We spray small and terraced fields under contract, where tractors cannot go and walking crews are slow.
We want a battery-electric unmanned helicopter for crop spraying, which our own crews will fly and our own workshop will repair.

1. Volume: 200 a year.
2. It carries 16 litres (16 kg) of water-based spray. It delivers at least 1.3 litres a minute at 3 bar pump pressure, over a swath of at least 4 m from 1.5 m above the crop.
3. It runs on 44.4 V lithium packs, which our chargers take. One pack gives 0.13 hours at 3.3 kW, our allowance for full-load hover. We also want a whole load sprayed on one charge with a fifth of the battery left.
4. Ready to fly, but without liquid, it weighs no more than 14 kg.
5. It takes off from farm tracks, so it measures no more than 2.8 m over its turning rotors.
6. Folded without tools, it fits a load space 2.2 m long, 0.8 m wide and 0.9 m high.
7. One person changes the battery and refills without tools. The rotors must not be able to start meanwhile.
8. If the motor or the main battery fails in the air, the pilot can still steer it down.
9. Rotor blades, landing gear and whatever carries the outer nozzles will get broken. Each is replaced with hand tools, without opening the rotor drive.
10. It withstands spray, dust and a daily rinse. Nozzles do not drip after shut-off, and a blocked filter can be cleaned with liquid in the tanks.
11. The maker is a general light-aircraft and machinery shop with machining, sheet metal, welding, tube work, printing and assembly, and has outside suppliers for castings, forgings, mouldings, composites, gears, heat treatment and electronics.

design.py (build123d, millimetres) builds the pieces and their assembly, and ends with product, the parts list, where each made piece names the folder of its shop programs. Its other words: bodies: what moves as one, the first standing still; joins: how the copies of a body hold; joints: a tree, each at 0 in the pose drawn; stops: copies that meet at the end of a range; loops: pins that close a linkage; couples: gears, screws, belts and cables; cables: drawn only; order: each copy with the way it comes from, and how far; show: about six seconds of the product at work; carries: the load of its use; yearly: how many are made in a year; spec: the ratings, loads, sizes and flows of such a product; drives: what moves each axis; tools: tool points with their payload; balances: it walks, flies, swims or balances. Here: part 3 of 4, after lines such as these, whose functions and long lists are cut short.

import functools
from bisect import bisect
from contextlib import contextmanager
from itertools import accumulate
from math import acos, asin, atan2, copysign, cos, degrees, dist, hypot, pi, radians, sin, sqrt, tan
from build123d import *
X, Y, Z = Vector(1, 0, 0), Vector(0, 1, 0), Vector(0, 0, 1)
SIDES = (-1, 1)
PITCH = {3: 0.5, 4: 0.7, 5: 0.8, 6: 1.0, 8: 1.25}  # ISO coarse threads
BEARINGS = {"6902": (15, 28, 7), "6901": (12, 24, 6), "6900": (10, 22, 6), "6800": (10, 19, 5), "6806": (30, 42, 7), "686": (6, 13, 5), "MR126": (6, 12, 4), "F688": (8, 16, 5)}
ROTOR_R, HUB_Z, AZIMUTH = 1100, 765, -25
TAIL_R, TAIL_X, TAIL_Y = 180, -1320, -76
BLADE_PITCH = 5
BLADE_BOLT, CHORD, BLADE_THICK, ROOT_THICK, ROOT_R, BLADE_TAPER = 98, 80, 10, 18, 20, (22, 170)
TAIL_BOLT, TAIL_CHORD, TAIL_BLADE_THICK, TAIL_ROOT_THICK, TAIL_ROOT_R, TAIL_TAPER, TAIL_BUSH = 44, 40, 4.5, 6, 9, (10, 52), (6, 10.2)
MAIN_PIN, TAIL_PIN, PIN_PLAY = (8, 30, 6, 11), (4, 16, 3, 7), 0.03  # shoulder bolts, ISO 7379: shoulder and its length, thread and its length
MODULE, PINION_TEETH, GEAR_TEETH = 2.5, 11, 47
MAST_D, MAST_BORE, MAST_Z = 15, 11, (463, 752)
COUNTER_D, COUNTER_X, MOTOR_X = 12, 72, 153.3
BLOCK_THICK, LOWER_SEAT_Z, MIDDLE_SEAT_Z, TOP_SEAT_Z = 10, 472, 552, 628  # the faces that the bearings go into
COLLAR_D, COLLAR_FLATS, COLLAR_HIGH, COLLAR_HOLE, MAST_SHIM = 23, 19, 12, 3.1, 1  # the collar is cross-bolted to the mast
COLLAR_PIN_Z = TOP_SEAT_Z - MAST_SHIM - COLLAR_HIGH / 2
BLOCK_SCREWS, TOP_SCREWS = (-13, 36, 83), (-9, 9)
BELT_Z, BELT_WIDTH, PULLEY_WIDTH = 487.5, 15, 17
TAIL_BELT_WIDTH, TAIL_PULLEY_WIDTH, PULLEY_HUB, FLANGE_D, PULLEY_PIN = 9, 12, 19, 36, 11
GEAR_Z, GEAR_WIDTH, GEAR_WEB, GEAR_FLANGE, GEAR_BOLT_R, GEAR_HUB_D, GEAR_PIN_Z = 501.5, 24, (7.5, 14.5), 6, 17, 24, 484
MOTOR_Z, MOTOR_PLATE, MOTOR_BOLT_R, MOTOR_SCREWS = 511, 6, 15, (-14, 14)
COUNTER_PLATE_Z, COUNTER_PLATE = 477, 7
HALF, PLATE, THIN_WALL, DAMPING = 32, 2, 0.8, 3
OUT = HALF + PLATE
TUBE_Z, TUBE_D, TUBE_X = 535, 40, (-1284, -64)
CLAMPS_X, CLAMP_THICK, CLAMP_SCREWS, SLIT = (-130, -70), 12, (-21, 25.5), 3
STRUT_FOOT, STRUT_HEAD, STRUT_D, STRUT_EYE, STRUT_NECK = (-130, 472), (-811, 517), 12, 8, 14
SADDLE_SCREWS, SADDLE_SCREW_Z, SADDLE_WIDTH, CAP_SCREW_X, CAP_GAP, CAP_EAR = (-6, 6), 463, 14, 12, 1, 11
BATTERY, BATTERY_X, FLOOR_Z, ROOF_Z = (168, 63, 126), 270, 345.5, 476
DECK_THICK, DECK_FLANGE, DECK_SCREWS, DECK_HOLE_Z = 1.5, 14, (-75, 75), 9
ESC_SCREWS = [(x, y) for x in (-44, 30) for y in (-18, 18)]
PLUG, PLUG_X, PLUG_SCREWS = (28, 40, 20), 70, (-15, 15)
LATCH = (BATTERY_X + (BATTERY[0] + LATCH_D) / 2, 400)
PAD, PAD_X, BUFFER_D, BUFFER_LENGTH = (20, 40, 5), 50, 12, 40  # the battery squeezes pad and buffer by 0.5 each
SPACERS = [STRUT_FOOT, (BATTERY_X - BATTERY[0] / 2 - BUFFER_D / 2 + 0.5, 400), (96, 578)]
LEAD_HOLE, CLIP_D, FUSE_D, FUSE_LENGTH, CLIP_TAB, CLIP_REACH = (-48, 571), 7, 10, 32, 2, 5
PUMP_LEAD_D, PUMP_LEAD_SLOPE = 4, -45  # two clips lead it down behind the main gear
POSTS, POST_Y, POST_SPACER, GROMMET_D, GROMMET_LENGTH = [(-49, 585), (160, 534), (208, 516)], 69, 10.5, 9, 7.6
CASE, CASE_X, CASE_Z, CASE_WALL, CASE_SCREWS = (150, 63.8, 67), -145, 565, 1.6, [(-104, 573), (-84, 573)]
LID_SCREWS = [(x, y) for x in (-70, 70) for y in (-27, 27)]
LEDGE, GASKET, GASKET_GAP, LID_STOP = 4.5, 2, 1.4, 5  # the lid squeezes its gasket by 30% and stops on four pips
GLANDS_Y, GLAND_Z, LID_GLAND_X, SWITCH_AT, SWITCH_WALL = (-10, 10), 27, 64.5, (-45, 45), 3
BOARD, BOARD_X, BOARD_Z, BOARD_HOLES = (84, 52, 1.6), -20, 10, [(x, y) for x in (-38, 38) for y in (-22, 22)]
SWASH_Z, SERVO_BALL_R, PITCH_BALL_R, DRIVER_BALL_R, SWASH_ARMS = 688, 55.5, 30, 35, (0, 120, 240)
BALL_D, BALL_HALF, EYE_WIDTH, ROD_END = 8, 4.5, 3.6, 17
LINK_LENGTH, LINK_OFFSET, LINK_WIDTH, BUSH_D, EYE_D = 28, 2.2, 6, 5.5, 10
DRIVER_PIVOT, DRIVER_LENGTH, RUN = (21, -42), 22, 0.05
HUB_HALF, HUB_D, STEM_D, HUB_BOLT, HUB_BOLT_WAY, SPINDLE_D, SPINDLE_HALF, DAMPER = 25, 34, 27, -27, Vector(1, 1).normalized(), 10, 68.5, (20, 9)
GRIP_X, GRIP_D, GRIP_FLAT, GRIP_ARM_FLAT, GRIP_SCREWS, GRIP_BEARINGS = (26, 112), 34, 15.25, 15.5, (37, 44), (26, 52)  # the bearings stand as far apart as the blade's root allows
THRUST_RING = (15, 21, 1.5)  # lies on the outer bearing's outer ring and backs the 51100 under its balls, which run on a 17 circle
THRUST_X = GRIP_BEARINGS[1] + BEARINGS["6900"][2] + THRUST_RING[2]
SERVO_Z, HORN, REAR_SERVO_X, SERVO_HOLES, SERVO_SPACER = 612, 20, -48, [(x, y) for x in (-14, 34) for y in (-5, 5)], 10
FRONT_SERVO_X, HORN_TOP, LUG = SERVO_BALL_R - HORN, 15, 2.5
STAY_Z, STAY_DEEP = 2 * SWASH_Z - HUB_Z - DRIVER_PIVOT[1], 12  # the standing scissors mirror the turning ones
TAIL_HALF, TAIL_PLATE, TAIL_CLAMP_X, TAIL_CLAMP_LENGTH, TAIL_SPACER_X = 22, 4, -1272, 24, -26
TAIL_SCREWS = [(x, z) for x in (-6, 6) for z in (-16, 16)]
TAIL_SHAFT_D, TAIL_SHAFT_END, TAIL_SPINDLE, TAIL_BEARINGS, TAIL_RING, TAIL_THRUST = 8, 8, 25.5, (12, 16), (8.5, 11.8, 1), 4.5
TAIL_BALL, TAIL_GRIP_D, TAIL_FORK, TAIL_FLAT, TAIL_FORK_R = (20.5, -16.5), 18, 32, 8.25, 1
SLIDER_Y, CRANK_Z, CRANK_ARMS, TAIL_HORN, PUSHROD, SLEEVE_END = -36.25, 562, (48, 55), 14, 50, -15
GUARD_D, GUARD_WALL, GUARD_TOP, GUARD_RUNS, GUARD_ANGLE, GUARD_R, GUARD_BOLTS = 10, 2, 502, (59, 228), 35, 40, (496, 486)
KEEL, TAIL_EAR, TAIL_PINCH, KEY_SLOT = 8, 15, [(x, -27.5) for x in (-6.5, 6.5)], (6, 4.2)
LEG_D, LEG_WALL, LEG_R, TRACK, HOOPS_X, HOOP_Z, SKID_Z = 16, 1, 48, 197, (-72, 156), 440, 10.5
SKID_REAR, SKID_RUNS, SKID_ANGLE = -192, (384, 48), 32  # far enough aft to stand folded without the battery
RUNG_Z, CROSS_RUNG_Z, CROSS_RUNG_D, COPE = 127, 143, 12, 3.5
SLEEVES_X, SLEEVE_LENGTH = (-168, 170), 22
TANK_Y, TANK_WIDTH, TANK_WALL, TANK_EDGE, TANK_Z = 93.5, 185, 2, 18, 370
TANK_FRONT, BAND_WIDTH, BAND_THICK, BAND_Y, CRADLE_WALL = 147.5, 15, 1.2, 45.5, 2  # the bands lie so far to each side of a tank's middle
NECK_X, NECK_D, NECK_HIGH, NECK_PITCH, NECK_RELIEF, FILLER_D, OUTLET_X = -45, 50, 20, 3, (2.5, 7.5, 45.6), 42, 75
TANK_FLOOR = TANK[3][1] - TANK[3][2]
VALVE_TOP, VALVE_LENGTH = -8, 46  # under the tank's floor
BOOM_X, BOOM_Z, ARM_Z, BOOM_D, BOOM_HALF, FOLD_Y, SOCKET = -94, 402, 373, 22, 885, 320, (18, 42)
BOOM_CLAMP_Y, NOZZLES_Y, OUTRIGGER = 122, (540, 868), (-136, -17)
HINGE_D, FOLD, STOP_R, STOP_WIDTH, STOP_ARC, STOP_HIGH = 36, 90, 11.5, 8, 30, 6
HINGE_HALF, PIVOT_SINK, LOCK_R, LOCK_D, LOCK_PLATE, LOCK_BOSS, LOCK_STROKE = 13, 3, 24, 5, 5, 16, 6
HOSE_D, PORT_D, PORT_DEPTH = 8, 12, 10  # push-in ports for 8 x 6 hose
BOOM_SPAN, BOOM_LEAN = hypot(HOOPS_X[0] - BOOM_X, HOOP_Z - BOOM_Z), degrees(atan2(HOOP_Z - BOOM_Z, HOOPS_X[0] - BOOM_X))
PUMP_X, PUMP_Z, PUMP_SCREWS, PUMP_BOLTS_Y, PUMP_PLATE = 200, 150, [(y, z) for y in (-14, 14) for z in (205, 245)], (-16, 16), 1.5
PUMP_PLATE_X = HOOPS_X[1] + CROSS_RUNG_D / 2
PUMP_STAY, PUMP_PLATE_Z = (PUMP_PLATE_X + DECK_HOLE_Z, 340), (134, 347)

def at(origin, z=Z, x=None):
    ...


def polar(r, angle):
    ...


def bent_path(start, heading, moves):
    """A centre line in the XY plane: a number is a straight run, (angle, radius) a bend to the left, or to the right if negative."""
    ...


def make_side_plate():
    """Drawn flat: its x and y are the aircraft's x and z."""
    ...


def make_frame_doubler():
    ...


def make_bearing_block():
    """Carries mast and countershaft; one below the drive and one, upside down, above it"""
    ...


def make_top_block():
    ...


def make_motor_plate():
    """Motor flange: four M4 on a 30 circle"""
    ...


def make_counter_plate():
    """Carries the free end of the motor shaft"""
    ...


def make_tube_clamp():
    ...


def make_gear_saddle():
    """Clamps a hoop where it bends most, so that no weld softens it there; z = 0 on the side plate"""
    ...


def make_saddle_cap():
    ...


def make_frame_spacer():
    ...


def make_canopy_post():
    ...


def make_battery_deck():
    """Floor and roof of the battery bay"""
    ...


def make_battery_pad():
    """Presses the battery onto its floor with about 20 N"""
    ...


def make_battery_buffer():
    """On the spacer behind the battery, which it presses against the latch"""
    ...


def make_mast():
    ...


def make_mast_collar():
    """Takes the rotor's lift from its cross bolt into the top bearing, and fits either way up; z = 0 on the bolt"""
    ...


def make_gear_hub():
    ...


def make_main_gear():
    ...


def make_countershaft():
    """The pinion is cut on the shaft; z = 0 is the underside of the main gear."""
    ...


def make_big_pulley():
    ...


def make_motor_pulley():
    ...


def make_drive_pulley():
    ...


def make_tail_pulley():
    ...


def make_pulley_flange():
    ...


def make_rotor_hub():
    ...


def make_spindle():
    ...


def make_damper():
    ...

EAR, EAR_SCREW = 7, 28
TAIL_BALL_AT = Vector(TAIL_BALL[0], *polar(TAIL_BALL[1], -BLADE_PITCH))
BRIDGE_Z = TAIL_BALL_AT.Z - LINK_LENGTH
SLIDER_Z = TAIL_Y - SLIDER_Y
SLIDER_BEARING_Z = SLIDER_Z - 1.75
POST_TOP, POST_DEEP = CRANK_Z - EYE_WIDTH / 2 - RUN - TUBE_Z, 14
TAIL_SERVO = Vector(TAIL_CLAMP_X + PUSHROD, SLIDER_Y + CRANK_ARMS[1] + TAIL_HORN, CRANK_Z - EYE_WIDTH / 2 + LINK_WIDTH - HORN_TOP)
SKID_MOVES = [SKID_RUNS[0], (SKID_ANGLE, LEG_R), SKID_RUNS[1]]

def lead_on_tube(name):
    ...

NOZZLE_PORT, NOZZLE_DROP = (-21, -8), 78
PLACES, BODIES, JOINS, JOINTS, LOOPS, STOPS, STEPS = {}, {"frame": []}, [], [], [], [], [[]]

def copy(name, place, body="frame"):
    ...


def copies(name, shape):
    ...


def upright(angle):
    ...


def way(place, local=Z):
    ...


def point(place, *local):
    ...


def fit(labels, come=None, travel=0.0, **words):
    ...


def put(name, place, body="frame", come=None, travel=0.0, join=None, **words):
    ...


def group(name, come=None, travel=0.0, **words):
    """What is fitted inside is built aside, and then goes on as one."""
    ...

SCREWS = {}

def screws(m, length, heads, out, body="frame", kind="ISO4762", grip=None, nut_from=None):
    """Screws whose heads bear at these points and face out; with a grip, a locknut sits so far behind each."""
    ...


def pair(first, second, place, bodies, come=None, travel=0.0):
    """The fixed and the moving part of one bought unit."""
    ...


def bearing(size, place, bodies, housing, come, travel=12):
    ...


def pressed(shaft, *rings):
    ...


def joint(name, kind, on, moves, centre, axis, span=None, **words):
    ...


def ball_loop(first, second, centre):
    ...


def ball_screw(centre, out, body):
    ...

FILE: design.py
def push_rod(name, rod_length, ends, come, screwed=2):
    """A threaded rod with two ball ends locked by thin nuts, each end given as (centre, direction of its screw's head, body); so many are screwed on at once."""
    along = (ends[1][0] - ends[0][0]).normalized()
    SCREWS.update({f"Link rod {rod_length}": f"ROD M3x{rod_length}", "Jam nut M3": "ISO4035 M3"})
    with group(name, come, 12):
        put(f"Link rod {rod_length}", at((ends[0][0] + ends[1][0]) / 2 + along * rod_length / 2, along), name)
        for (centre, out, body), inward in zip(ends, (along, -along)):
            put("Jam nut M3", at(centre + inward * ROD_END, inward), name, -inward, 13)
            fit([copy("Rod end", at(centre, out - inward * out.dot(inward), inward), name), copy("Rod end ball", at(centre, out), body)], -inward, 11)
    for end in ends[:screwed]:
        ball_screw(*end)
    joint(name, "ball", ends[0][2], name, ends[0][0], along, [-25, 25])
    ball_loop(name, ends[1][2], ends[1][0])


def eye(holder, place, ball_place, bodies, come):
    labels = [copy("Eye race", place, bodies[0]), copy("Eye ball", ball_place, bodies[1])]
    fit(labels, come, 12)
    JOINS.append([labels[0], holder, "press"])


def shoulder_screw(seat_point, out, body):
    put("Shoulder screw", at(seat_point, out), body, out, 14)


def bush(holder, place, body):
    put("Pivot bush", place, body, way(place), LINK_WIDTH + 2, (holder, "press"))


def eye_link(place, ball_place, bodies, come):
    holder = put("Eye link", place, bodies[0])
    eye(holder, place, ball_place, bodies, come)
    bush(holder, place * at((LINK_LENGTH, -LINK_WIDTH / 2, LINK_OFFSET), Y), bodies[0])


def blade_bolt(name, size, place, flat, washer, body):
    """Only the plain shoulder lies in the fork; the nut sets the friction against which the blade lags and folds."""
    _, length, m, threaded = size
    SCREWS.update({f"Washer M{m}": f"ISO7089 M{m}", f"Locknut M{m}": f"ISO10511 M{m}"})
    put(name, place * Pos(0, 0, flat), body, way(place), length + threaded + 2)
    for part, z in ((f"Washer M{m}", -flat), (f"Locknut M{m}", -flat - washer)):
        put(part, place * at((0, 0, z), -Z), body, way(place, -Z), threaded + 1)


def servo(case, horn, place, horn_place, body, come, travel):
    fit([copy(case, place), copy(horn, horn_place, body)], come, travel)


# The drive is stacked between its bearing blocks
def block_bearings(name, place, come):
    holder = put(name, place)
    for size, x, body in (("6902", 0, "mast"), ("6901", COUNTER_X, "countershaft"))[:1 + (name == "Bearing block")]:
        bearing(size, place * Pos(x, 0, -BEARINGS[size][2]), ("frame", body), holder, come)


def flanged(name, place, body, half):
    wheel = put(name, place, body)
    for side in SIDES:
        put("Pulley flange", place * Pos(0, 0, side * (half + 0.5) - 0.5), body, way(place) * side, 18, (wheel, "glue"))  # retaining compound
    return wheel


def cross_pin(place, body, wheel, shaft):
    pin = put("Pulley pin", place * at((0, -9, PULLEY_PIN), Y), body, way(place, -Y), 20, (wheel, "press"))
    JOINS.append([pin, shaft, "press"])


MAST_TURN, COUNTER_TURN = Rot(0, 0, AZIMUTH), Rot(0, 0, -AZIMUTH * GEAR_TEETH / PINION_TEETH)
block_bearings("Bearing block", Pos(0, 0, LOWER_SEAT_Z), Z)
with group("countershaft", Z, 40):
    countershaft = put("Countershaft", Pos(COUNTER_X, 0, GEAR_Z) * COUNTER_TURN, "countershaft")
    with group("big pulley", -Z, 40):
        big_pulley = put("Big pulley", Pos(COUNTER_X, 0, BELT_Z), "countershaft")
        freewheel = put("Freewheel", Pos(COUNTER_X, 0, LOWER_SEAT_Z + 1), "countershaft", Z, 30, (big_pulley, "press"))
    JOINS.append([freewheel, countershaft, "clamp"])  # its rollers grip the shaft only while the motor drives, and let the rotors overrun
    put("Countershaft shim", Pos(COUNTER_X, 0, LOWER_SEAT_Z), "countershaft", -Z, 10)
put("Motor belt", Pos(COUNTER_X, 0, BELT_Z), in_place="threaded")  # both belts are endless, and go over the shafts while these are open at the top
with group("mast", Z, 80):
    put("Mast", Pos(0, 0, MAST_Z[0]) * MAST_TURN, "mast")
    with group("gear", -Z, 70):
        put("Gear hub", Pos(0, 0, LOWER_SEAT_Z) * MAST_TURN, "mast")
        put("Main gear", Pos(0, 0, GEAR_Z) * MAST_TURN, "mast", Z, 20)
        screws(4, 12, [(*polar(GEAR_BOLT_R, AZIMUTH + 60 * k), GEAR_Z + GEAR_WEB[1]) for k in range(6)], Z, "mast")
    screws(4, 30, [point(MAST_TURN, 0, -GEAR_HUB_D / 2, GEAR_PIN_Z)], way(MAST_TURN, -Y), "mast", grip=GEAR_HUB_D)
with group("drive pulley", Z, 35):
    drive_pulley = flanged("Drive pulley", Pos(COUNTER_X, 0, TUBE_Z) * COUNTER_TURN, "countershaft", TAIL_PULLEY_WIDTH / 2)
cross_pin(Pos(COUNTER_X, 0, TUBE_Z) * COUNTER_TURN, "countershaft", drive_pulley, countershaft)
put("Tail belt", Pos(COUNTER_X, 0, TUBE_Z), in_place="threaded")
with group("middle block", Z, 210):
    block_bearings("Bearing block", at((0, 0, MIDDLE_SEAT_Z), -Z, X), -Z)
put("Mast collar", Pos(0, 0, COLLAR_PIN_Z) * MAST_TURN, "mast", Z, 140)
screws(3, 25, [point(MAST_TURN, 0, -COLLAR_FLATS / 2, COLLAR_PIN_Z)], way(MAST_TURN, -Y), "mast", grip=COLLAR_FLATS)  # works in shear; its locknut gets only 0.6 N m, so that the mast stays round
put("Mast shim", Pos(0, 0, TOP_SEAT_Z - MAST_SHIM), "mast", Z, 130)  # picked from 0.5 to 1.5 thick, in steps of 0.1, to take up the mast's end play
with group("top block", Z, 130):
    block_bearings("Top block", at((0, 0, TOP_SEAT_Z), -Z, X), -Z)

# The side plates, with servos and canopy posts
SERVOS = {"front servo": (Vector(FRONT_SERVO_X, HALF - SERVO_SPACER - LUG, SERVO_Z), -Y), "left servo": (Vector(REAR_SERVO_X, OUT + LUG, SERVO_Z), Y),
          "right servo": (Vector(REAR_SERVO_X, -OUT - LUG, SERVO_Z), -Y)}  # the rear two come out outward, the front one inward and up


def grommet(wall, middle, out):
    put("Grommet", at(middle - out * GROMMET_LENGTH / 2, out), "frame", out, 10, (wall, "snap"))


def side_plate(side):
    out = Y * side
    with group("left plate" if side > 0 else "right plate", out, 90):
        plate = put("Side plate", at((0, OUT if side > 0 else -HALF, 0), -Y, X))
        grommet(plate, Vector(LEAD_HOLE[0], side * (HALF + PLATE / 2), LEAD_HOLE[1]), out)
        for name in ("front servo", "left servo") if side > 0 else ("right servo",):
            centre, face = SERVOS[name]
            gap = SERVO_SPACER * (name == "front servo")
            holes = [Vector(centre.X + x, side * OUT if gap else centre.Y, centre.Z + z) for x, z in SERVO_HOLES]
            if gap:
                fit([copy("Servo spacer", at(p - out * PLATE, -out)) for p in holes], -out, 5)
            servo("Swash servo", "Swash servo horn", at(centre, face, X), at(centre, face, X), name, face, 50)
            screws(3, 20 if gap else 10, holes, out, grip=PLATE + gap + LUG)
            joint(name, "hinge", "frame", name, centre + face * 5, -Y, [-33, 33])
        fit([copy("Canopy post", at((x, side * OUT, z), out)) for x, z in POSTS], out, 5)
        screws(3, 8, [(x, side * HALF, z) for x, z in POSTS], -out, kind="ISO7380")


CLIP_Z, FUSE_CLIP = MIDDLE_SEAT_Z + BLOCK_THICK / 2, (BATTERY_X + DECK_SCREWS[0], ROOF_Z + DECK_HOLE_Z)
FUSE = Vector(FUSE_CLIP[0] - FUSE_LENGTH / 2, OUT + FUSE_D / 2 + 1, FUSE_CLIP[1] + CLIP_REACH + FUSE_D / 2)
CLAMP_SCREW, SADDLE_SCREW = (CLAMPS_X[1], TUBE_Z + CLAMP_SCREWS[0]), (HOOPS_X[0] + SADDLE_SCREWS[1], SADDLE_SCREW_Z)
PUMP_CLIPS = {(x, z): at((x, -OUT, z), -Y, along) for (x, z), along in ((CLAMP_SCREW, Z), (SADDLE_SCREW, upright(PUMP_LEAD_SLOPE)))}


def frame_screws(side, holes):
    """M3 screws through a side plate; on the right, two also hold the clips of the pump's lead."""
    clipped = [spot for spot in holes if side < 0 and spot in PUMP_CLIPS]
    screws(3, 8, [(x, side * OUT, z) for x, z in holes if (x, z) not in clipped], Y * side)
    for spot in clipped:
        put("Pump lead clip", PUMP_CLIPS[spot], "frame", -Y, 10)
        screws(3, 8 + CLIP_TAB, [point(PUMP_CLIPS[spot], 0, 0, CLIP_TAB)], -Y)


def plate_screws(side):
    """On the left, four of them also hold the clips of the leads and the fuse, outside the plate and away from all that turns."""
    out, y, tab = Y * side, side * OUT, CLIP_TAB * (side > 0)
    if tab:
        fit([copy("Lead clip", at((x, y, CLIP_Z), Y, -X)) for x in BLOCK_SCREWS], Y, 10)
        with group("fuse", Y, 15):
            put("Fuse", at(FUSE, X), "frame", X, FUSE_LENGTH, (put("Fuse clip", at((FUSE_CLIP[0], y, FUSE_CLIP[1]), Y, -X)), "clamp"))
    screws(3, 8 + tab, [(x, y + tab, CLIP_Z) for x in BLOCK_SCREWS], out)
    frame_screws(side, [(x, LOWER_SEAT_Z - BLOCK_THICK / 2) for x in BLOCK_SCREWS] + [CLAMP_SCREW]
                 + [(MOTOR_X + x, z) for x in MOTOR_SCREWS for z in (MOTOR_Z - MOTOR_PLATE / 2, COUNTER_PLATE_Z - COUNTER_PLATE / 2)])
    screws(4, 10, [(x, y, z) for x, z in SPACERS[1:]], out)
    screws(3, 8, [(BATTERY_X + x, y, FLOOR_Z - DECK_HOLE_Z) for x in DECK_SCREWS], out, grip=PLATE + DECK_THICK, nut_from=-Z * 20)
    for x, more in zip(DECK_SCREWS, (tab, 0)):
        screws(3, 8 + more, [(BATTERY_X + x, y + more, FUSE_CLIP[1])], out, grip=PLATE + DECK_THICK + more, nut_from=Z * 70)
    put("Frame doubler", at((CLAMPS_X[0], OUT + PLATE if side > 0 else -OUT, TUBE_Z), -Y, X), "frame", out, 5)
    screws(3, 10, [(CLAMPS_X[0], y + side * PLATE, TUBE_Z + z) for z in CLAMP_SCREWS[:1 + (side > 0)]], out)


side_plate(1)
tube_clamps = [put("Tube clamp", at((x, 0, TUBE_Z), X, Y), "frame", -X, x - TAIL_X + 30) for x in CLAMPS_X[::-1]][::-1]
spacers = [copy("Frame spacer", at((x, -HALF, z), Y)) for x, z in SPACERS]
fit(spacers, -Y, 80)
put("Battery buffer", at((SPACERS[1][0], -BUFFER_LENGTH / 2, SPACERS[1][1]), Y), "frame", -Y, 60, (spacers[1], "glue"))
put("Battery deck", at((BATTERY_X, 0, FLOOR_Z), -Z, X), "frame", -Y, 80)

with group("roof", -Y, 80):
    roof = put("Battery deck", Pos(BATTERY_X, 0, ROOF_Z))
    put("Speed controller", Pos(BATTERY_X, 0, ROOF_Z + DECK_THICK), "frame", Z, 20)
    screws(3, 6, [(BATTERY_X + x, y, ROOF_Z) for x, y in ESC_SCREWS], -Z, kind="ISO7380")
    put("Battery pad", Pos(BATTERY_X + PAD_X, 0, ROOF_Z - PAD[2]), "frame", -Z, 8, (roof, "glue"))
    put("Power plug", Pos(BATTERY_X + PLUG_X, 0, ROOF_Z + DECK_THICK), "frame", Z, 20)
    screws(3, 6, [(BATTERY_X + PLUG_X, y, ROOF_Z) for y in PLUG_SCREWS], -Z, kind="ISO7380")
with group("motor", Z, 90):
    motor = Pos(MOTOR_X, 0, MOTOR_Z)
    put("Motor plate", motor)
    pair("Motor stator", "Motor rotor", motor, ("frame", "motor"), Z, 45)
    screws(4, 12, [point(motor, *polar(MOTOR_BOLT_R, 45 + 90 * k), -MOTOR_PLATE) for k in range(4)], -Z)
    with group("motor pulley", -Z, 40):
        motor_pulley = flanged("Motor pulley", Pos(MOTOR_X, 0, BELT_Z), "motor", PULLEY_WIDTH / 2)
    screws(4, 6, [(MOTOR_X + 8.5, 0, BELT_Z + 13.2)], X, "motor", "ISO4026")
with group("counter plate", -Z, 15):
    holder = put("Counter plate", Pos(MOTOR_X, 0, COUNTER_PLATE_Z))
    pressed("Motor rotor-1", bearing("686", Pos(MOTOR_X, 0, COUNTER_PLATE_Z - 5), ("frame", "motor"), holder, Z))
side_plate(-1)
for side in SIDES:
    plate_screws(side)
screws(3, 8, [(CLAMPS_X[1], OUT, TUBE_Z + CLAMP_SCREWS[1])], Y)
screws(3, 8, [(x, -OUT, TOP_SEAT_Z + BLOCK_THICK / 2) for x in TOP_SCREWS], -Y)

# Landing gear
with group("landing gear", -Z, 40):
    hoops = [put("Front hoop", at((HOOPS_X[1], 0, HOOP_Z), X, Y))]
    cross_rung = put("Cross rung", at((HOOPS_X[1], 0, CROSS_RUNG_Z), Y, X), "frame", -Z, 150)
    rungs = [copy("Side rung", at((sum(HOOPS_X) / 2, side * TRACK, RUNG_Z), X, Y)) for side in SIDES]
    fit(rungs, -X, 20)
    hoops.append(put("Rear hoop", at((HOOPS_X[0], 0, HOOP_Z), X, Y), "frame", -X, 20))
    JOINS += [[cross_rung, hoops[0], "weld"], *[[tube, bow, "weld"] for tube in rungs for bow in hoops]]  # TIG
    for side in SIDES:
        place = at((SKID_REAR, side * TRACK, SKID_Z), -Y, X)
        skid = put("Skid", place, "frame", -Z, 20)
        JOINS += [[skid, bow, "weld"] for bow in hoops]
    for side, skid in zip(SIDES, ("Skid-1", "Skid-2")):
        place, path = at((SKID_REAR, side * TRACK, SKID_Z), -Y, X), bent_path((0, 0), 0, SKID_MOVES)
        put("Skid sleeve", at((SLEEVES_X[0], side * TRACK, SKID_Z), X), "frame", -X, 60, (skid, "glue"))
        put("Skid sleeve", at((SLEEVES_X[1], side * TRACK, SKID_Z), X), "frame", join=(skid, "glue"), along=skid)
        for name, end, out in (("Skid foot", 0, -X), ("Skid plug", 1, way(place, path % 1))):
            put(name, at(point(place, path @ end), out), "frame", out, 15, (skid, "press"))
    for x, bow in zip(HOOPS_X[::-1], hoops):
        for side in SIDES:
            place = at((x, side * HALF, HOOP_Z), Y * side, -X * side)
            for name, come in (("Gear saddle", Z), ("Saddle cap", -Z)):
                put(name, place, "frame", come, 10, (bow, "clamp"))
            screws(3, 18, [point(place, end * CAP_SCREW_X, -CAP_GAP / 2 - CAP_EAR, -SADDLE_WIDTH / 2) for end in SIDES], -Z)
    for y in PUMP_BOLTS_Y:
        put("Rung sleeve", at((HOOPS_X[1] - CROSS_RUNG_D / 2, y, CROSS_RUNG_Z), X), "frame", X, 15, (cross_rung, "glue"))
for side in SIDES:
    frame_screws(side, [(x + dx, SADDLE_SCREW_Z) for x in HOOPS_X for dx in SADDLE_SCREWS])

# Tail tube
tail_tube = put("Tail tube", at((TUBE_X[0], 0, TUBE_Z), X, Y), "frame", -X, 90)
screws(3, 8, [(CLAMPS_X[0], 0, TUBE_Z + CLAMP_SCREWS[0] - 4.5)], -Z, kind="ISO7380")
for x, y, clamp in zip(CLAMPS_X, (OUT + PLATE, OUT), tube_clamps):
    screws(3, 45, [(x, -y, TUBE_Z + CLAMP_SCREWS[1])], -Y)
    JOINS.append([clamp, tail_tube, "clamp"])


def on_tube(name, x, kind="clamp", **words):
    return put(name, at((x, 0, TUBE_Z), X, Y), "frame", join=(tail_tube, kind), **(words or {"come": -X, "travel": x - TUBE_X[0] + 20}))


strut_clamp = on_tube("Strut clamp", STRUT_HEAD[0])
put("Tail hook", at((STRUT_HEAD[0], -EAR, TUBE_Z - EAR_SCREW - 2), -Y, X), "frame", -Y, 40)
screws(3, 16, [(STRUT_HEAD[0], -EAR - PLATE, TUBE_Z - EAR_SCREW - 2)], -Y)
put("Satellite antenna", Pos(STRUT_HEAD[0], 0, TUBE_Z + 27), "frame", Z, 10, (strut_clamp, "glue"))
for side in SIDES:
    foot, head = (Vector(x, side * (OUT + PLATE + STRUT_EYE / 2), z) for x, z in (STRUT_FOOT, STRUT_HEAD))
    along = (head - foot).normalized()
    with group(f"strut {side}", Y * side, 20):
        strut = put("Strut", at(foot + along * STRUT_NECK, along))
        for end, inward in ((foot, along), (head, -along)):
            put("Strut end", at(end, inward, Y.cross(inward)), "frame", -inward, 20, (strut, "glue"))
    screws(4, 20, [foot + Y * side * STRUT_EYE / 2], Y * side)
    screws(4, 16, [head + Y * side * STRUT_EYE / 2], Y * side)
COMPASS_X, TIES_X = -532, (-372, -268)
compass = put("Compass", at((COMPASS_X, -TUBE_D / 2 - 6, TUBE_Z - 2), Z, X), "frame", -Y, 10)
JOINS.append([on_tube("Compass tie", COMPASS_X - 10, "tie", in_place="tied"), compass, "tie"])
for x in TIES_X:
    on_tube("Cable tie", x, "tie", in_place="tied")
for x in (34, -14):
    on_tube("Servo clamp", TAIL_SERVO.X + x)
    screws(3, 14, [(TAIL_SERVO.X + x, -EAR, TUBE_Z + EAR_SCREW)], -Y)
servo("Tail servo", "Tail servo horn", at(TAIL_SERVO, Z, X), at(TAIL_SERVO, Z, -Y), "tail servo", Z, 40)
screws(3, 8, [TAIL_SERVO + Vector(x, y, 0) for x, y in SERVO_HOLES], Z)
joint("tail servo", "hinge", "frame", "tail servo", TAIL_SERVO + Z * 5, Z, [-28, 28])

# Tail case, slider and rotor
on_tube("Tail clamp", TAIL_CLAMP_X)  # slides along the tube to tension the tail belt; its key screw keeps it from turning
screws(4, 10, [(TAIL_CLAMP_X, 0, TUBE_Z - TUBE_D / 2 - 8)], -Z, kind="ISO4026")
screws(3, 20, [(TAIL_CLAMP_X + x, TAIL_EAR, TUBE_Z + z) for x, z in TAIL_PINCH], Y)
put("Tail guard", at((TAIL_CLAMP_X, 0, GUARD_TOP), -Y, X), "frame", -Z, 30)
screws(3, 22, [(TAIL_CLAMP_X, -KEEL, z) for z in GUARD_BOLTS], -Y, grip=2 * KEEL)
tail_axis = at((TAIL_X, 0, TUBE_Z), Y, Z)


def tail_plate(side):
    with group(f"tail plate {side}", Y * side, 75):
        holder = put("Tail plate", at((TAIL_X, side * (TAIL_HALF + TAIL_PLATE), TUBE_Z), -Y * side, X))
        ring = bearing("F688", at((TAIL_X, side * (TAIL_HALF - 1), TUBE_Z), Y * side), ("frame", "tail shaft"), holder, -Y * side)
    return ring


far_ring = tail_plate(1)
screws(3, 10, [(TAIL_CLAMP_X + x, TAIL_HALF + TAIL_PLATE, TUBE_Z + z) for x, z in TAIL_SCREWS], Y)
with group("tail shaft", -Y, 60):
    tail_shaft = put("Tail shaft", tail_axis, "tail shaft")
    with group("tail pulley", Y, 55):
        tail_pulley = flanged("Tail pulley", tail_axis, "tail shaft", TAIL_PULLEY_WIDTH / 2)
    cross_pin(tail_axis, "tail shaft", tail_pulley, tail_shaft)
put("Tail spacer", at((TAIL_X + TAIL_SPACER_X, -TAIL_HALF, TUBE_Z), Y), "frame", -X, 10)
pressed(tail_shaft, far_ring, tail_plate(-1))
for side in SIDES:
    screws(3, 10, [(TAIL_X + TAIL_SPACER_X, side * (TAIL_HALF + TAIL_PLATE), TUBE_Z)], Y * side)
fit([copy("Crank post", at((TAIL_CLAMP_X, -TAIL_HALF - TAIL_PLATE, TUBE_Z), -Y, X * side)) for side in SIDES], -Y, 10)
screws(3, 25, [(TAIL_CLAMP_X + x, -TAIL_HALF - TAIL_PLATE - POST_DEEP, TUBE_Z + z) for x, z in TAIL_SCREWS], -Y)

TAIL = at((TAIL_X, TAIL_Y, TUBE_Z), -Y, Z)
with group("slider", -Y, 60):
    sleeve = put("Slider sleeve", TAIL * Pos(0, 0, SLIDER_BEARING_Z), "tail slider")
    with group("slider ring", -Y, 25):
        holder = put("Slider ring", TAIL * Pos(0, 0, SLIDER_Z), "slider ring")
        pressed(sleeve, bearing("6800", TAIL * Pos(0, 0, SLIDER_BEARING_Z), ("slider ring", "tail slider"), holder, -Y))
    put("Pitch bridge", TAIL * Pos(0, 0, BRIDGE_Z), "tail slider", -Y, 20, (sleeve, "press"))  # the sleeve's reamer is passed through again afterwards
with group("tail rotor", -Y, 25):
    tail_hub = put("Tail hub", TAIL * at((0, 0, 0), X, -Z), "tail shaft")
    for k in (1, 2):
        body, place = f"tail grip {k}", TAIL * Rot(0, 0, 180 * (k - 1)) * Rot(-BLADE_PITCH, 0, 0)
        out = way(place, X)
        with group(body, out, 45):
            holder = put("Tail grip", place, body)
            pressed(tail_hub, *[bearing("MR126", place * at((x, 0, 0), X), (body, "tail shaft"), holder, out, 45) for x in TAIL_BEARINGS])
        put("Tail thrust ring", place * at((TAIL_SPINDLE - TAIL_THRUST - TAIL_RING[2], 0, 0), X), body, out, 35)
        fit([copy("Tail thrust race", place * at((TAIL_SPINDLE - TAIL_THRUST, 0, 0), X), body), copy("Tail thrust washer", place * at((TAIL_SPINDLE - 1.2, 0, 0), X), "tail shaft")], out, 35)
        put("Tail spindle washer", place * at((TAIL_SPINDLE, 0, 0), X), "tail shaft", out, 30)
        screws(3, 8, [point(place, TAIL_SPINDLE + 0.8, 0, 0)], out, "tail shaft")
        joint(f"tail pitch {k}", "hinge", "tail shaft", body, point(place, 16, 0, 0), -out, [-22, 22])
screws(3, 22, [point(TAIL, 0, 8, 0)], way(TAIL, Y), "tail shaft", grip=16)
for k in (1, 2):
    side, body, grip = TAIL * Rot(0, 0, 180 * (k - 1)), f"tail link {k}", f"tail grip {k}"
    ball, out = point(side, TAIL_BALL_AT), way(side, X)
    with group(body, out, 15):
        place = side * at(TAIL_BALL_AT, X, -Z)
        eye_link(place, at(ball, out), (body, grip), out)
    ball_screw(ball, out, grip)
    pin = point(place, LINK_LENGTH, 0, LINK_OFFSET)
    shoulder_screw(pin + way(side, Y) * (LINK_WIDTH / 2 + RUN), way(side, -Y), "tail slider")
    joint(body, "hinge", "tail slider", body, pin, way(side, Y), [-8, 8])
    ball_loop(body, grip, ball)
    place = side * Rot(-BLADE_PITCH, 0, 0)
    with group(f"tail blade {k}", out, 20):
        wing = put("Tail blade", place * Pos(TAIL_BOLT, 0, 0) * Rot(180, 0, 0), grip)
        put("Tail blade bush", place * Pos(TAIL_BOLT, 0, -TAIL_BUSH[1] / 2), grip, way(place), 10, (wing, "glue"))
    blade_bolt("Tail blade bolt", TAIL_PIN, place * at((TAIL_BOLT, 0, 0), -Z), TAIL_FLAT, 0.5, grip)
CRANK, SLIDER_BALL = Vector(TAIL_CLAMP_X, SLIDER_Y, CRANK_Z), Vector(TAIL_X, SLIDER_Y, CRANK_Z)
PILLAR = Vector(TAIL_CLAMP_X - CRANK_ARMS[0] / 2, SLIDER_Y, CRANK_Z + LINK_WIDTH - EYE_WIDTH / 2)


def fork_side(name, out):
    """The upper or the lower arm of the fork, on its own ball and pivot."""
    shift = (out - Z) * (CRANK_Z - TUBE_Z)
    put("Slider ball", Pos(SLIDER_BALL + shift), "slider ring", out, 10)
    ball_screw(SLIDER_BALL + shift, out, "slider ring")
    with group(name.lower(), out, 15):
        place = at(CRANK + shift, out, X)
        arm = put(name, place, "bellcrank")
        bush(arm, place * Pos(0, 0, -EYE_WIDTH / 2), "bellcrank")
        if name == "Bellcrank":
            put("Eye bush", place * Pos(-CRANK_ARMS[0], 0, -2), "bellcrank", Z, 6, (arm, "press"))
    shoulder_screw(point(place, 0, 0, -EYE_WIDTH / 2 - RUN), out, "frame")


fork_side("Bellcrank", Z)
put("Fork pillar", at(PILLAR - Z * LINK_WIDTH, -Z), "bellcrank", -Z, 55)
screws(3, 14, [PILLAR], Z, "bellcrank")
fork_side("Fork arm", -Z)
screws(3, 14, [(PILLAR.X, PILLAR.Y, 2 * TUBE_Z - PILLAR.Z)], -Z, "bellcrank")
horn_ball = TAIL_SERVO + Vector(0, -TAIL_HORN, HORN_TOP + BALL_HALF)
push_rod("tail pushrod", 32, [(horn_ball, Z, "tail servo"), (horn_ball - X * PUSHROD, Z, "bellcrank")], Z)
joint("bellcrank", "hinge", "frame", "bellcrank", CRANK, Z, [-7, 7])
joint("tail slider", "turn-slide", "tail shaft", "tail slider", point(TAIL, 0, 0, BRIDGE_Z), Y, [-5.8, 5.8])
joint("slider ring", "hinge", "tail slider", "slider ring", point(TAIL, 0, 0, SLIDER_Z), Y)
LOOPS.append({"between": ["bellcrank", "slider ring"], "at": SLIDER_BALL, "axis": Y, "type": "slot", "along": Z})

# Swashplate and rotor head
HEAD, SWASH = Pos(0, 0, HUB_Z) * MAST_TURN, Pos(0, 0, SWASH_Z) * MAST_TURN


def pitch_link_ends(k):
    side = HEAD * Rot(0, 0, 180 * (k - 1))
    return [(point(side, 0, -PITCH_BALL_R, SWASH_Z - HUB_Z), way(side, -Y), "swash inner"), (point(side * Rot(-BLADE_PITCH, 0, 0), 0, -PITCH_BALL_R, 0), way(side, -X), f"grip {k}")]


with group("swashplate", Z, 90):
    holder = put("Swash outer ring", Pos(0, 0, SWASH_Z), "swash outer")
    ring = bearing("6806", Pos(0, 0, SWASH_Z - 16), ("swash outer", "swash inner"), holder, Z, 25)
    with group("inner ring", Z, 25):
        inner = put("Swash inner ring", SWASH, "swash inner")
        for k in (1, 2):
            push_rod(f"pitch link {k}", 61, pitch_link_ends(k), pitch_link_ends(k)[0][1], 1)
    pressed(inner, ring, pair("Swash ball race", "Swash ball", SWASH, ("swash inner", "swash ball"), Z, 95)[0])
for name, angle in zip(SERVOS, SWASH_ARMS):
    (centre, face), out = SERVOS[name], Vector(*polar(1, angle))
    push_rod(name.replace("servo", "link"), 58, [(centre + X * HORN + face * (HORN_TOP + BALL_HALF), face, name), (Z * SWASH_Z + out * SERVO_BALL_R, out, "swash outer")], face + out)
with group("head", Z, 45):
    hub = put("Rotor hub", HEAD, "mast")
    screws(5, 8, [point(HEAD, 0, 0, HUB_D / 2)], Z, "mast", "ISO7380")
    for side in SIDES:
        put("Damper", HEAD * at((side * HUB_HALF, 0, 0), -X * side), "mast", way(HEAD, X) * side, 12, (hub, "press"))
    put("Spindle", HEAD * at((0, 0, 0), X), "mast", way(HEAD, X), 95)
    for k in (1, 2):
        body, place = f"grip {k}", HEAD * Rot(0, 0, 180 * (k - 1)) * Rot(-BLADE_PITCH, 0, 0)
        out = way(place, X)
        put("Damper shim", place * at((HUB_HALF, 0, 0), X), "mast", out, 40)
        with group(body, out, 70):
            holder = put("Blade grip", place, body)
            for x, side in zip(GRIP_BEARINGS, SIDES):
                bearing("6900", place * at((x, 0, 0), X), (body, "mast"), holder, out * side, 70)
            put("Pitch arm", place, body, way(place, -Y), 10)
            screws(3, 14, [point(place, x, -GRIP_ARM_FLAT - 6, 0) for x in GRIP_SCREWS], way(place, -Y), body)
        put("Thrust ring", place * at((THRUST_X - THRUST_RING[2], 0, 0), X), body, out, 65)
        fit([copy("Thrust race", place * at((THRUST_X, 0, 0), X), body), copy("Thrust washer", place * at((SPINDLE_HALF - 2.5, 0, 0), X), "mast")], out, 65)
        put("Spindle washer", place * at((SPINDLE_HALF, 0, 0), X), "mast", out, 55)
        screws(6, 16, [point(place, SPINDLE_HALF + 1.6, 0, 0)], out, "mast")
        for turned in (0, 180):
            put("Fork shoe", place * Pos(BLADE_BOLT, 0, 0) * Rot(turned, 0, 0), body, out, 30, (holder, "glue"))  # retaining compound, which lets go when warmed
        joint(f"blade pitch {k}", "hinge", "mast", body, point(place, 39, 0, 0), -out, [-18, 18])
screws(4, 35, [point(HEAD, Z * HUB_BOLT - HUB_BOLT_WAY * STEM_D / 2)], way(HEAD, -HUB_BOLT_WAY), "mast", grip=STEM_D)


def driver_knee():
    """The driver's knee in the blade's upright plane, and the lean of its link."""
    pivot, ball, reach = Vector(DRIVER_PIVOT[0], DRIVER_PIVOT[1]), Vector(DRIVER_BALL_R, SWASH_Z - HUB_Z), hypot(LINK_LENGTH, LINK_OFFSET)
    gap = pivot - ball
    angle = atan2(gap.Y, gap.X) - acos((reach ** 2 + gap.length ** 2 - DRIVER_LENGTH ** 2) / (2 * reach * gap.length))
    knee = ball + Vector(*polar(reach, degrees(angle)))
    return Vector(knee.X, 0, knee.Y), degrees(angle + asin(LINK_OFFSET / reach))


def scissors(name, side, base, ring):
    """An arm and a link that let the ring rise and tilt, but not turn against the base."""
    arm, link = (name.replace("_", part) for part in ("arm", "link"))
    (knee, lean), pivot, across, out = driver_knee(), Vector(DRIVER_PIVOT[0], 0, DRIVER_PIVOT[1]), way(side, Y), way(side, X)
    ball, face = point(side, DRIVER_BALL_R, 0, SWASH_Z - HUB_Z), LINK_WIDTH / 2 + RUN
    with group(arm, across, 25):
        place = side * at(pivot + Y * face, Y, knee - pivot)
        bush(put("Driver arm", place, arm), place, arm)
    shoulder_screw(point(side, pivot + Y * LINK_WIDTH / 2), across, base)
    with group(link, out, 20):
        place = side * at((DRIVER_BALL_R, 0, SWASH_Z - HUB_Z), upright(lean - 90), upright(lean))
        eye_link(place, at(ball, out), (link, ring), way(place))
    ball_screw(ball, out, ring)
    shoulder_screw(point(side, knee + Y * face), -across, arm)
    joint(arm, "hinge", base, arm, point(side, pivot + Y * 6), across, [-28, 45])
    joint(link, "hinge", arm, link, point(side, knee), across, [-55, 35])
    ball_loop(link, ring, ball)


put("Scissor post", at((0, OUT, TOP_SEAT_Z + BLOCK_THICK / 2), Y, -X), "frame", Y, 20)
screws(3, 20, [(x, OUT + STAY_DEEP, TOP_SEAT_Z + BLOCK_THICK / 2) for x in TOP_SCREWS], Y)
scissors("stay _", at((0, SERVO_BALL_R - DRIVER_BALL_R, STAY_Z + DRIVER_PIVOT[1]), -Z, Y), "frame", "swash outer")
for k in (1, 2):
    side, grip = HEAD * Rot(0, 0, 180 * (k - 1)), f"grip {k}"
    scissors(f"driver _ {k}", side, "mast", "swash inner")
    out = way(side, X)
    place = side * Rot(-BLADE_PITCH, 0, 0)
    ball_screw(*pitch_link_ends(k)[1])
    put("Main blade", place * Pos(BLADE_BOLT, 0, 0), grip, out, 40)
    blade_bolt("Main blade bolt", MAIN_PIN, place * Pos(BLADE_BOLT, 0, 0), GRIP_FLAT, 1.6, grip)
joint("rotor", "hinge", "frame", "mast", (0, 0, TOP_SEAT_Z + 3), -Z)
joint("countershaft", "hinge", "frame", "countershaft", (COUNTER_X, 0, MIDDLE_SEAT_Z + 3), -Z)
joint("motor", "hinge", "frame", "motor", (MOTOR_X, 0, MOTOR_Z + 6), -Z)
joint("tail rotor", "hinge", "frame", "tail shaft", (TAIL_X, -TAIL_HALF - 2, TUBE_Z), Y)
joint("collective", "slide", "mast", "swash ball", (0, 0, SWASH_Z), Z, [-11, 11])
joint("cyclic", "ball", "swash ball", "swash inner", (0, 0, SWASH_Z), Z, [-10, 10])
joint("swash bearing", "hinge", "swash inner", "swash outer", (0, 0, SWASH_Z - 12), Z)

# Electronics
CASE_AT, LID_Z = Pos(CASE_X, 0, CASE_Z), CASE_Z + CASE[2]
with group("control case", Z, 30):
    case = put("Control case", CASE_AT)
    for y in GLANDS_Y:
        grommet(case, point(CASE_AT, CASE[0] / 2 - 1.25, y, GLAND_Z), X)
    put("Spray board", CASE_AT * Pos(BOARD_X, 0, BOARD_Z), "frame", Z, 70)
    screws(2.9, 9.5, [point(CASE_AT, BOARD_X + x, y, BOARD_Z + BOARD[2]) for x, y in BOARD_HOLES], Z, kind="TAPPING")
    put("Receiver", CASE_AT * Pos(48, 0, CASE_WALL), "frame", Z, 70, (case, "glue"))
    for name, x, side in (("Servo converter", 42, 1), ("Standby battery", 32, -1)):
        put(name, CASE_AT * at((x, side * (CASE[1] / 2 - CASE_WALL), 44), -Y * side, X), join=(case, "glue"), path=[-Y * side * 4, Z * 40])
    for name, come in (("Arming switch", -Y), ("Switch nut", Y)):
        put(name, CASE_AT * at((SWITCH_AT[0], CASE[1] / 2, SWITCH_AT[1]), Y, X), "frame", come, 20)
    put("Lid gasket", Pos(CASE_X, 0, LID_Z - GASKET_GAP), "frame", Z, 5, (case, "glue"))
    with group("lid", Z, 8):
        lid = put("Case lid", Pos(CASE_X, 0, LID_Z))
        for y in GLANDS_Y:
            grommet(lid, Vector(CASE_X + LID_GLAND_X, y, LID_Z + PLATE / 2), Z)
    screws(2.9, 9.5, [(CASE_X + x, y, LID_Z + PLATE) for x, y in LID_SCREWS], Z, kind="TAPPING")
    pad = put("Damping pad", Pos(CASE_X - 2, 0, LID_Z + PLATE), "frame", Z, 5, (lid, "glue"))
    put("Autopilot", Pos(CASE_X - 2, 0, LID_Z + PLATE + DAMPING), "frame", Z, 5, (pad, "glue"))
for side in SIDES:
    screws(2.9, 9.5, [(x, side * OUT, z) for x, z in CASE_SCREWS], Y * side, kind="TAPPING")
on_tube("Case strap", -152, "tie", in_place="tied")


# Spray system
def nozzle(place, body, tube, come, travel):
    with group(f"nozzle {len(PLACES.get('Nozzle body', [])) + 1}", come, travel):
        JOINS.append([put("Nozzle body", place, body), tube, "clamp"])
        put("Nozzle tip", place * Pos(0, 0, -NOZZLE_DROP) * Rot(0, 0, 8), body, -Z, 12)
    screws(3, 18, [point(place, 20.5, 0, 6)], Z, body, grip=12)


with group("boom centre", -X, 60):
    centre_tube = put("Centre tube", at((BOOM_X, SOCKET[0] - FOLD_Y, BOOM_Z), Y))
    outrigger = put("Nozzle outrigger", at((BOOM_X, -13, BOOM_Z), -Y, X), "frame", -Y, 340, (centre_tube, "clamp"))
    screws(3, 18, [(BOOM_X - 6, -19, BOOM_Z + 20)], -X, grip=12)
    nozzle(Pos(BOOM_X + OUTRIGGER[0], 0, BOOM_Z + OUTRIGGER[1]), "frame", outrigger, Y, 30)
boom_up, boom_out = upright(BOOM_LEAN), upright(BOOM_LEAN + 90)
for side in SIDES:
    centre = Vector(BOOM_X, side * BOOM_CLAMP_Y, BOOM_Z)
    for face in SIDES:
        put("Boom clamp", at(centre, boom_up.cross(boom_out * face), boom_up), "frame", boom_out * face, 11, (centre_tube, "clamp"))
    for m, along in ((4, BOOM_SPAN), (5, BOOM_SPAN / 2 - 3)):
        screws(m, 40, [centre + boom_up * along + boom_out * 15], boom_out, grip=30)
    body, out, turned = "left arm" if side > 0 else "right arm", Y * side, Rot(0, 0, 90 + 90 * side)
    lock, pivot = body.replace("arm", "lock"), Vector(BOOM_X, side * FOLD_Y, ARM_Z)
    head = put("Hinge head", Pos(BOOM_X, side * FOLD_Y, BOOM_Z) * turned, "frame", out, 30, (centre_tube, "glue"))
    with group(body, -Z, 10):
        socket = put("Knuckle left" if side > 0 else "Knuckle right", Pos(BOOM_X, side * FOLD_Y, ARM_Z) * turned, body)
        tube = put("Spray arm", at((BOOM_X, side * (FOLD_Y + SOCKET[0]), ARM_Z), out), body, out, 30, (socket, "glue"))
        for y in NOZZLES_Y:
            nozzle(Pos(BOOM_X, side * y, ARM_Z), body, tube, out, BOOM_HALF - y + 20)
        # The port's collet holds the plug as it does a hose
        put("Blanking plug", at((BOOM_X + NOZZLE_PORT[0], side * (NOZZLES_Y[1] + 16), ARM_Z + NOZZLE_PORT[1]), out), body, out, 12, (f"Nozzle body-{len(PLACES['Nozzle body'])}", "press"))
        put("Boom plug", at((BOOM_X, side * (BOOM_HALF - 3), ARM_Z), out), body, out, 15, (tube, "press"))
        put("Jam nut M8", Pos(pivot + Vector(LOCK_R, 0, LOCK_BOSS - LOCK_PLATE)) * Rot(0, 0, 30), body, Z, 8)
        plunger, pin = pair("Plunger body", "Plunger pin", Pos(pivot + X * LOCK_R), (body, lock), -Z, 24)
    put("Hinge bolt", at((BOOM_X, side * FOLD_Y, BOOM_Z - HINGE_HALF + PIVOT_SINK - MAIN_PIN[1]), -Z), "frame", -Z, 43)
    joint(body, "hinge", "frame", body, pivot, Z * side, [0, FOLD], holds_by=[pin, head], after={lock: LOCK_STROKE})
    joint(lock, "slide", body, lock, pivot + X * LOCK_R, -Z, [0, LOCK_STROKE], holds_by=[pin, plunger])
    STOPS += [{"joint": lock, "at": travel, "between": [pin, plunger]} for travel in (0, LOCK_STROKE)]
    STOPS += [{"joint": body, "at": angle, "between": [socket, head]} for angle in (0, FOLD)]
VALVE_Z = TANK_Z + TANK_FLOOR + VALVE_TOP - VALVE_LENGTH / 2
for side, name in zip(SIDES, ("right valve", "left valve")):
    place, centre = Pos(0, side * TANK_Y, TANK_Z), Vector(OUTLET_X, side * TANK_Y, VALVE_Z)
    bands = [place * at((0, y, 0), -Y, X) for y in (-BAND_Y, BAND_Y)]
    for spot in bands:
        cradle = put("Tank cradle", spot, path=[-Z * 110, -X * 300])
        JOINS += [[cradle, bow, "snap"] for bow in hoops]
    with group(f"tank {side}", -Z, 400):
        tank = put("Tank", place)
        outlet = put("Tank outlet", place * Pos(OUTLET_X, 0, TANK_FLOOR), "frame", -Z, 8, (tank, "weld"))  # spin weld
        put("Tank neck", place * Pos(NECK_X, 0, 0), "frame", Z, 8, (tank, "weld"))
    for spot in bands:
        band = put("Tank band", spot, in_place="tied")
        JOINS += [[band, held, "tie"] for held in (tank, *hoops)]
    valve, lever = pair("Valve body", "Valve lever", at(centre, Z, Y * side), ("frame", name), -Z, 14)
    JOINS.append([valve, outlet, "press"])  # the port's collet holds the stem as it does a hose
    joint(name, "hinge", "frame", name, centre, Y * side, [0, 90], holds_by=[lever, valve])
    STOPS += [{"joint": name, "at": angle, "between": [lever, valve]} for angle in (0, 90)]
    put("Tank cap", place * Pos(NECK_X, 0, NECK_HIGH), path=[Z * 16, X * 60])
with group("pump", path=[X * 8, -Z * 30, X * 60]):
    put("Pump plate", at((PUMP_PLATE_X, 0, CROSS_RUNG_Z), X, Y))
    put("Pump", Pos(PUMP_X, 0, PUMP_Z), "frame", X, 10)
    screws(4, 10, [(PUMP_PLATE_X, y, z) for y, z in PUMP_SCREWS], -X, kind="ISO7380")
    put("Strainer", at((PUMP_X, 28, PUMP_Z + 20), Y, -Z), "frame", Y, 12)
screws(4, 20, [(PUMP_PLATE_X - CROSS_RUNG_D, y, CROSS_RUNG_Z) for y in PUMP_BOLTS_Y], -X, grip=CROSS_RUNG_D + PUMP_PLATE)
for side in SIDES:
    screws(3, 8, [(PUMP_STAY[0], side * OUT, PUMP_STAY[1])], Y * side, grip=PLATE + PUMP_PLATE, nut_from=-Z * 20)
PUMP_PLUG = Vector(82, -66, 427)
put("Pump plug", at(PUMP_PLUG, X), "frame", -Y, 60)

# Battery and canopy
put("Battery", Pos(BATTERY_X, 0, FLOOR_Z), "frame", X, 190)
put("Latch pin", at((LATCH[0], -OUT, LATCH[1]), -Y), "frame", -Y, 2 * OUT + 10, ("Side plate-1", "snap"))
with group("canopy", X, 520):
    halves = []
    for side, name in zip(SIDES, ("Canopy right", "Canopy left")):
        with group(name.lower(), Y * side, 10):
            halves.append(put(name, Pos()))
            for x, z in POSTS:
                out, gap = Y * side, POST_SPACER * (x > 0)
                ring = put("Grommet", at((x, side * (POST_Y + gap), z), out), "frame", out, 15, (halves[-1], "snap"))
                if gap:
                    put("Canopy shoe", at((x, side * POST_Y, z), out, X), "frame", -out, 5, (ring, "glue"))
    JOINS.append([*halves, "glue"])  # ABS cement, with a fillet inside
for side in SIDES:
    for x, z in POSTS:  # undone by hand, they stay in their grommets and free the canopy for a change of battery
        out, gap = Y * side, POST_SPACER * (x > 0)
        put("Canopy screw long" if gap else "Canopy screw short", at((x, side * (POST_Y + gap + GROMMET_LENGTH), z), out), "frame", out, 28)


def cable(d, finish, *points):
    """Points are (x, y, z), with the direction of the run after them where it is fixed, and the body first where it isn't the frame."""
    rows = [p if isinstance(p[0], str) else ("frame", *p) for p in points]
    spots = [Vector(r[1:4]) for r in rows]
    ways = [r[4] if len(r) > 4 else (spots[min(k + 1, len(rows) - 1)] - spots[k]).normalized() + (spots[k] - spots[max(k - 1, 0)]).normalized() for k, r in enumerate(rows)]
    return {"d": d, "finish": finish, "through": [[r[0], p, Vector(w).normalized()] for r, p, w in zip(rows, spots, ways)]}


BLACK, RED, HOSE = "black rubber", "red rubber", "dark grey rubber"
HOSE_X, HOSE_Z = BOOM_X + NOZZLE_PORT[0], ARM_Z + NOZZLE_PORT[1]
BOARD_TOP = CASE_Z + BOARD_Z + BOARD[2]
MIDDLE_PORT = (BOOM_X + OUTRIGGER[0] + NOZZLE_PORT[0], BOOM_Z + OUTRIGGER[1] + NOZZLE_PORT[1])


def arm_hose(side):
    body = "left arm" if side > 0 else "right arm"
    return [(body, HOSE_X - 6, side * 410, HOSE_Z, Y * side), (body, HOSE_X, side * (NOZZLES_Y[0] - 16), HOSE_Z, Y * side)]


def under_ties(name, ties):
    y, z, _ = lead_on_tube(name)
    return [(x, y, TUBE_Z + z, -X) for x in (*TIES_X[::-1], COMPASS_X - 10)[:ties]]


def in_clips(rise):
    return [(x, OUT + CLIP_D / 2 + 1, CLIP_Z + CLIP_REACH + CLIP_D / 2 + rise, -X) for x in BLOCK_SCREWS[::-1]]


def in_pump_clip(spot, sense):
    place = PUMP_CLIPS[spot]
    return [(*point(place, end * sense * 5, CLIP_REACH + PUMP_LEAD_D / 2, PUMP_LEAD_D / 2 + 1), way(place, X * sense)) for end in SIDES]

def through_plate(side, heading):
    return [(LEAD_HOLE[0], side * y, LEAD_HOLE[1], heading) for y in (OUT + 5, HALF - 5)]


def through_front(y, heading):
    return [(CASE_X + CASE[0] / 2 + x, y, CASE_Z + GLAND_Z, heading) for x in (3, -6)]


def through_lid(y):
    return [*[(CASE_X + LID_GLAND_X, y, LID_Z + z, Z) for z in (-4, 6)], (CASE_X + LID_GLAND_X + 1, y, LID_Z + 16), (-87, y, LID_Z + 20, -X)]


CABLES = [
    *[cable(6, colour, (354, y, 446, X), (374, y, 466, Z), (354, y, 486, -X)) for y, colour in ((-10, RED), (10, BLACK))],  # battery to plug
    *[cable(6, colour, (326, y, 486, -X), (312, y, 486, -X)) for y, colour in ((-10, RED), (10, BLACK))],  # plug to speed controller
    *[cable(4.5, BLACK, (214, y, 499, -X), (MOTOR_X + sqrt(28.35 ** 2 - y ** 2), y, 517, -X)) for y in (-8, 0, 8)],  # phases
    cable(2.6, RED, (220, 17, 503.5, Z), (231, 28, 514), (230, 40, 502), (*(FUSE + X * FUSE_LENGTH), -X)),
    cable(2.6, BLACK, (217, 21, 503.5, Z), (226, 30, 519), (222, 40, 509), (200, 40, 505, -X), (FUSE.X - 4, FUSE.Y, FUSE.Z + 2, -X)),
    cable(4, BLACK, (*FUSE, -X), (160, 41, 510), (126, 39, 545), *in_clips(-1.3), (-33, 46, 568), *through_plate(1, -Y), (-55, 13, 586), *through_front(GLANDS_Y[1], -X), (-100, 18.3, 601, Y)),  # 44.4 V to the converter
    *[cable(2.6, colour, (-123, y + 10, 602, -X), (-132, y + 4, 596), (-130, y, BOARD_TOP, -Z)) for y, colour in ((10, BLACK), (15, RED))],  # 44.4 V on to the spray board
    *[cable(2, colour, (-141, -22, z, -X), (-150, 0, z), (-123, 22, z, X)) for z, colour in ((611, RED), (614, BLACK))],  # standby battery
    *[cable(1.6, colour, (CASE_X + SWITCH_AT[0] + x, 13.8, CASE_Z + SWITCH_AT[1], -Y), (-170, 8 + x, 619), (-123, 25 + x / 2, 619, X)) for x, colour in ((-4, RED), (4, BLACK))],  # arming switch
    cable(4, BLACK, (-102, 18.3, 610, -Y), (-88, 9, 614), *through_lid(GLANDS_Y[1])),  # 7.4 V to the autopilot
    cable(4, BLACK, (-92, -4, 580.6, Z), (-86, -4, 604), *through_lid(GLANDS_Y[0])),  # receiver
    cable(2.5, BLACK, (-165, -20, BOARD_TOP, Z), (-140, -2, 598), (-110, 0, 580.6, -Z)),  # spray signal
    *[cable(2.5, BLACK, (-87, side * 17, 656, X), (-52, side * 17, 622, -Z)) for side in SIDES],  # rear servos
    cable(2.5, BLACK, (-87, 3, 657, X), (-64, 3, 634, -Z), (-63, 3, 608, -Z), (-45, 18, 595, X), (-10, 28, 597, X), (28, 28, 596, X), (45, 22, 602, Z)),  # front servo
    cable(2.5, BLACK, (217, 12, 503.5, Z), (224, 28, 525), (220, 45, 512), (196, 45, 507, -X), (160, 40, 516), (126, 39, 550), *in_clips(2), (-28, 39, 575), (-27, 30, 582, -Y), (-46, 6, 590), (-62, -2, 608, Z), (-64, -3, 634, Z),
          (-87, -3, 657, -X)),  # throttle
    cable(4, BLACK, (-196, 14, 648, -X), (-230, 16, 615, -Z), (-238, 25, 545), (-250, 16, 518), *under_ties("tail servo", 3), (-660, 0, 498, -X), (-811, 15, 506, -X), (-900, 6, 499), (-1082, 0, 488, -X),
          (-1150, 22, 508), (TAIL_SERVO.X + 30, TAIL_SERVO.Y, 530, -X)),  # tail servo
    cable(2.5, BLACK, (-196, -14, 648, -X), (-228, -14, 615, -Z), (-246, -17, 556), *under_ties("compass", 2), (COMPASS_X + 48, -26, 545, -X)),  # compass
    cable(2.5, BLACK, (-196, 4, 648, -X), (-226, 6, 615, -Z), (-246, 10, 562), *under_ties("satellite antenna", 3), (-730, 6, 558), (STRUT_HEAD[0] + 26, 0, 566, -X)),  # satellite antenna
    cable(PUMP_LEAD_D, BLACK, (-130, -10, BOARD_TOP, Z), (-114, -10, 591), *through_front(GLANDS_Y[0], X)[::-1], (-55, -13, 586), *through_plate(-1, -Y)[::-1],
          (-60, -52, 560), (-74, -42, 540), *in_pump_clip(CLAMP_SCREW, -1), *in_pump_clip(SADDLE_SCREW, 1), (-40, -37, 446), (-12, -47, 426), (30, -66, 421, X), (*PUMP_PLUG, X)),  # pump lead
    cable(PUMP_LEAD_D, BLACK, (*(PUMP_PLUG + X * 32), X), (152, -70, 412), (173, -62, 365), (184, -42, 318), (192, -10, 284, -Z)),
    cable(1.2, "steel", (LATCH[0], -OUT - 10, LATCH[1] + 4.5, Z), (350, -48, 440), (BATTERY_X + DECK_SCREWS[1], -OUT - 1, FUSE_CLIP[1] - 3, Z)),  # lanyard of the latch pin
    *[cable(HOSE_D, "clear", (OUTLET_X, side * TANK_Y, VALVE_Z - VALVE_LENGTH / 2, -Z), (108, side * 76, 84), (166, y - 8 * (side < 0), 100), (PUMP_X, y, PUMP_Z - 3, Z)) for side, y in ((-1, 35), (1, 47))],  # suction
    cable(HOSE_D, HOSE, (PUMP_X, -38, PUMP_Z + 29, -Y), (172, -100, 166), (120, -150, 158), (46, -168, 160, -X), (-14, -172, 188), (-96, -176, 244), (-134, -196, 318), (-146, -270, 364), *arm_hose(-1)),
    cable(HOSE_D, HOSE, (PUMP_X, -38, PUMP_Z + 11, -Y), (172, -68, 158, -X), (115, -30, 158), (46, -18, 160, -X), (-14, -20, 188), (-96, -26, 242), (-160, -62, 320), (-212, -76, 358), (MIDDLE_PORT[0] + 5, -52, 374), (MIDDLE_PORT[0], -16, MIDDLE_PORT[1], Y)),
    cable(HOSE_D, HOSE, (MIDDLE_PORT[0], 16, MIDDLE_PORT[1], Y), (-170, 170, 380), (-146, 290, 370), *arm_hose(1)),
    *[cable(HOSE_D, HOSE, (body, HOSE_X, side * (NOZZLES_Y[0] + 16), HOSE_Z, Y * side), (body, HOSE_X, side * (NOZZLES_Y[1] - 16), HOSE_Z, Y * side)) for side, body in zip(SIDES, ("right arm", "left arm"))],
]


def controls(*angles):
    return dict(zip(("rotor", *SERVOS, "tail servo"), angles))


def made(name, material, finish, **words):
    return {name: {"folder": name.lower().replace(" ", "_"), "material": material, "finish": finish, **words}}


def bought(name, what, finish=None, grams=None, **words):
    return {name: {"bought": what, **({"finish": finish} if finish else {}), **({"grams": grams} if grams else {}), **words}}


def thread(male, d, start, end, pitch=None):
    return {"male": male, "d": d, "pitch": pitch or PITCH[d], "from": list(start), "to": list(end)}


def shoulder_bolt(name, d, length, m, threaded):
    return bought(name, f"shoulder screw {d} x {length}, M{m}, class 12.9", "blackened steel", threads=[thread(True, m, (0, 0, -length), (0, 0, -length - threaded))])


if __name__ == "__main__":
    assembly = Compound(children=[
        *copies("Side plate", make_side_plate()),  # Side plate
        *copies("Frame doubler", make_frame_doubler()),  # Frame doubler
        *copies("Bearing block", make_bearing_block()),  # Bearing block
        *copies("Top block", make_top_block()),  # Top block
        *copies("Motor plate", make_motor_plate()),  # Motor plate
        *copies("Counter plate", make_counter_plate()),  # Counter plate
        *copies("Tube clamp", make_tube_clamp()),  # Tube clamp
        *copies("Gear saddle", make_gear_saddle()),  # Gear saddle
        *copies("Saddle cap", make_saddle_cap()),  # Saddle cap
        *copies("Frame spacer", make_frame_spacer()),  # Frame spacer
        *copies("Canopy post", make_canopy_post()),  # Canopy post
        *copies("Battery deck", make_battery_deck()),  # Battery deck
        *copies("Battery pad", make_battery_pad()),  # Battery pad
        *copies("Battery buffer", make_battery_buffer()),  # Battery buffer
        *copies("Mast", make_mast()),  # Mast
        *copies("Mast collar", make_mast_collar()),  # Mast collar
        *copies("Gear hub", make_gear_hub()),  # Gear hub
        *copies("Main gear", make_main_gear()),  # Main gear
        *copies("Countershaft", make_countershaft()),  # Countershaft
        *copies("Big pulley", make_big_pulley()),  # Big pulley
        *copies("Motor pulley", make_motor_pulley()),  # Motor pulley
        *copies("Drive pulley", make_drive_pulley()),  # Drive pulley
        *copies("Tail pulley", make_tail_pulley()),  # Tail pulley
        *copies("Pulley flange", make_pulley_flange()),  # Pulley flange
        *copies("Rotor hub", make_rotor_hub()),  # Rotor hub
        *copies("Spindle", make_spindle()),  # Spindle
        *copies("Damper", make_damper()),  # Damper
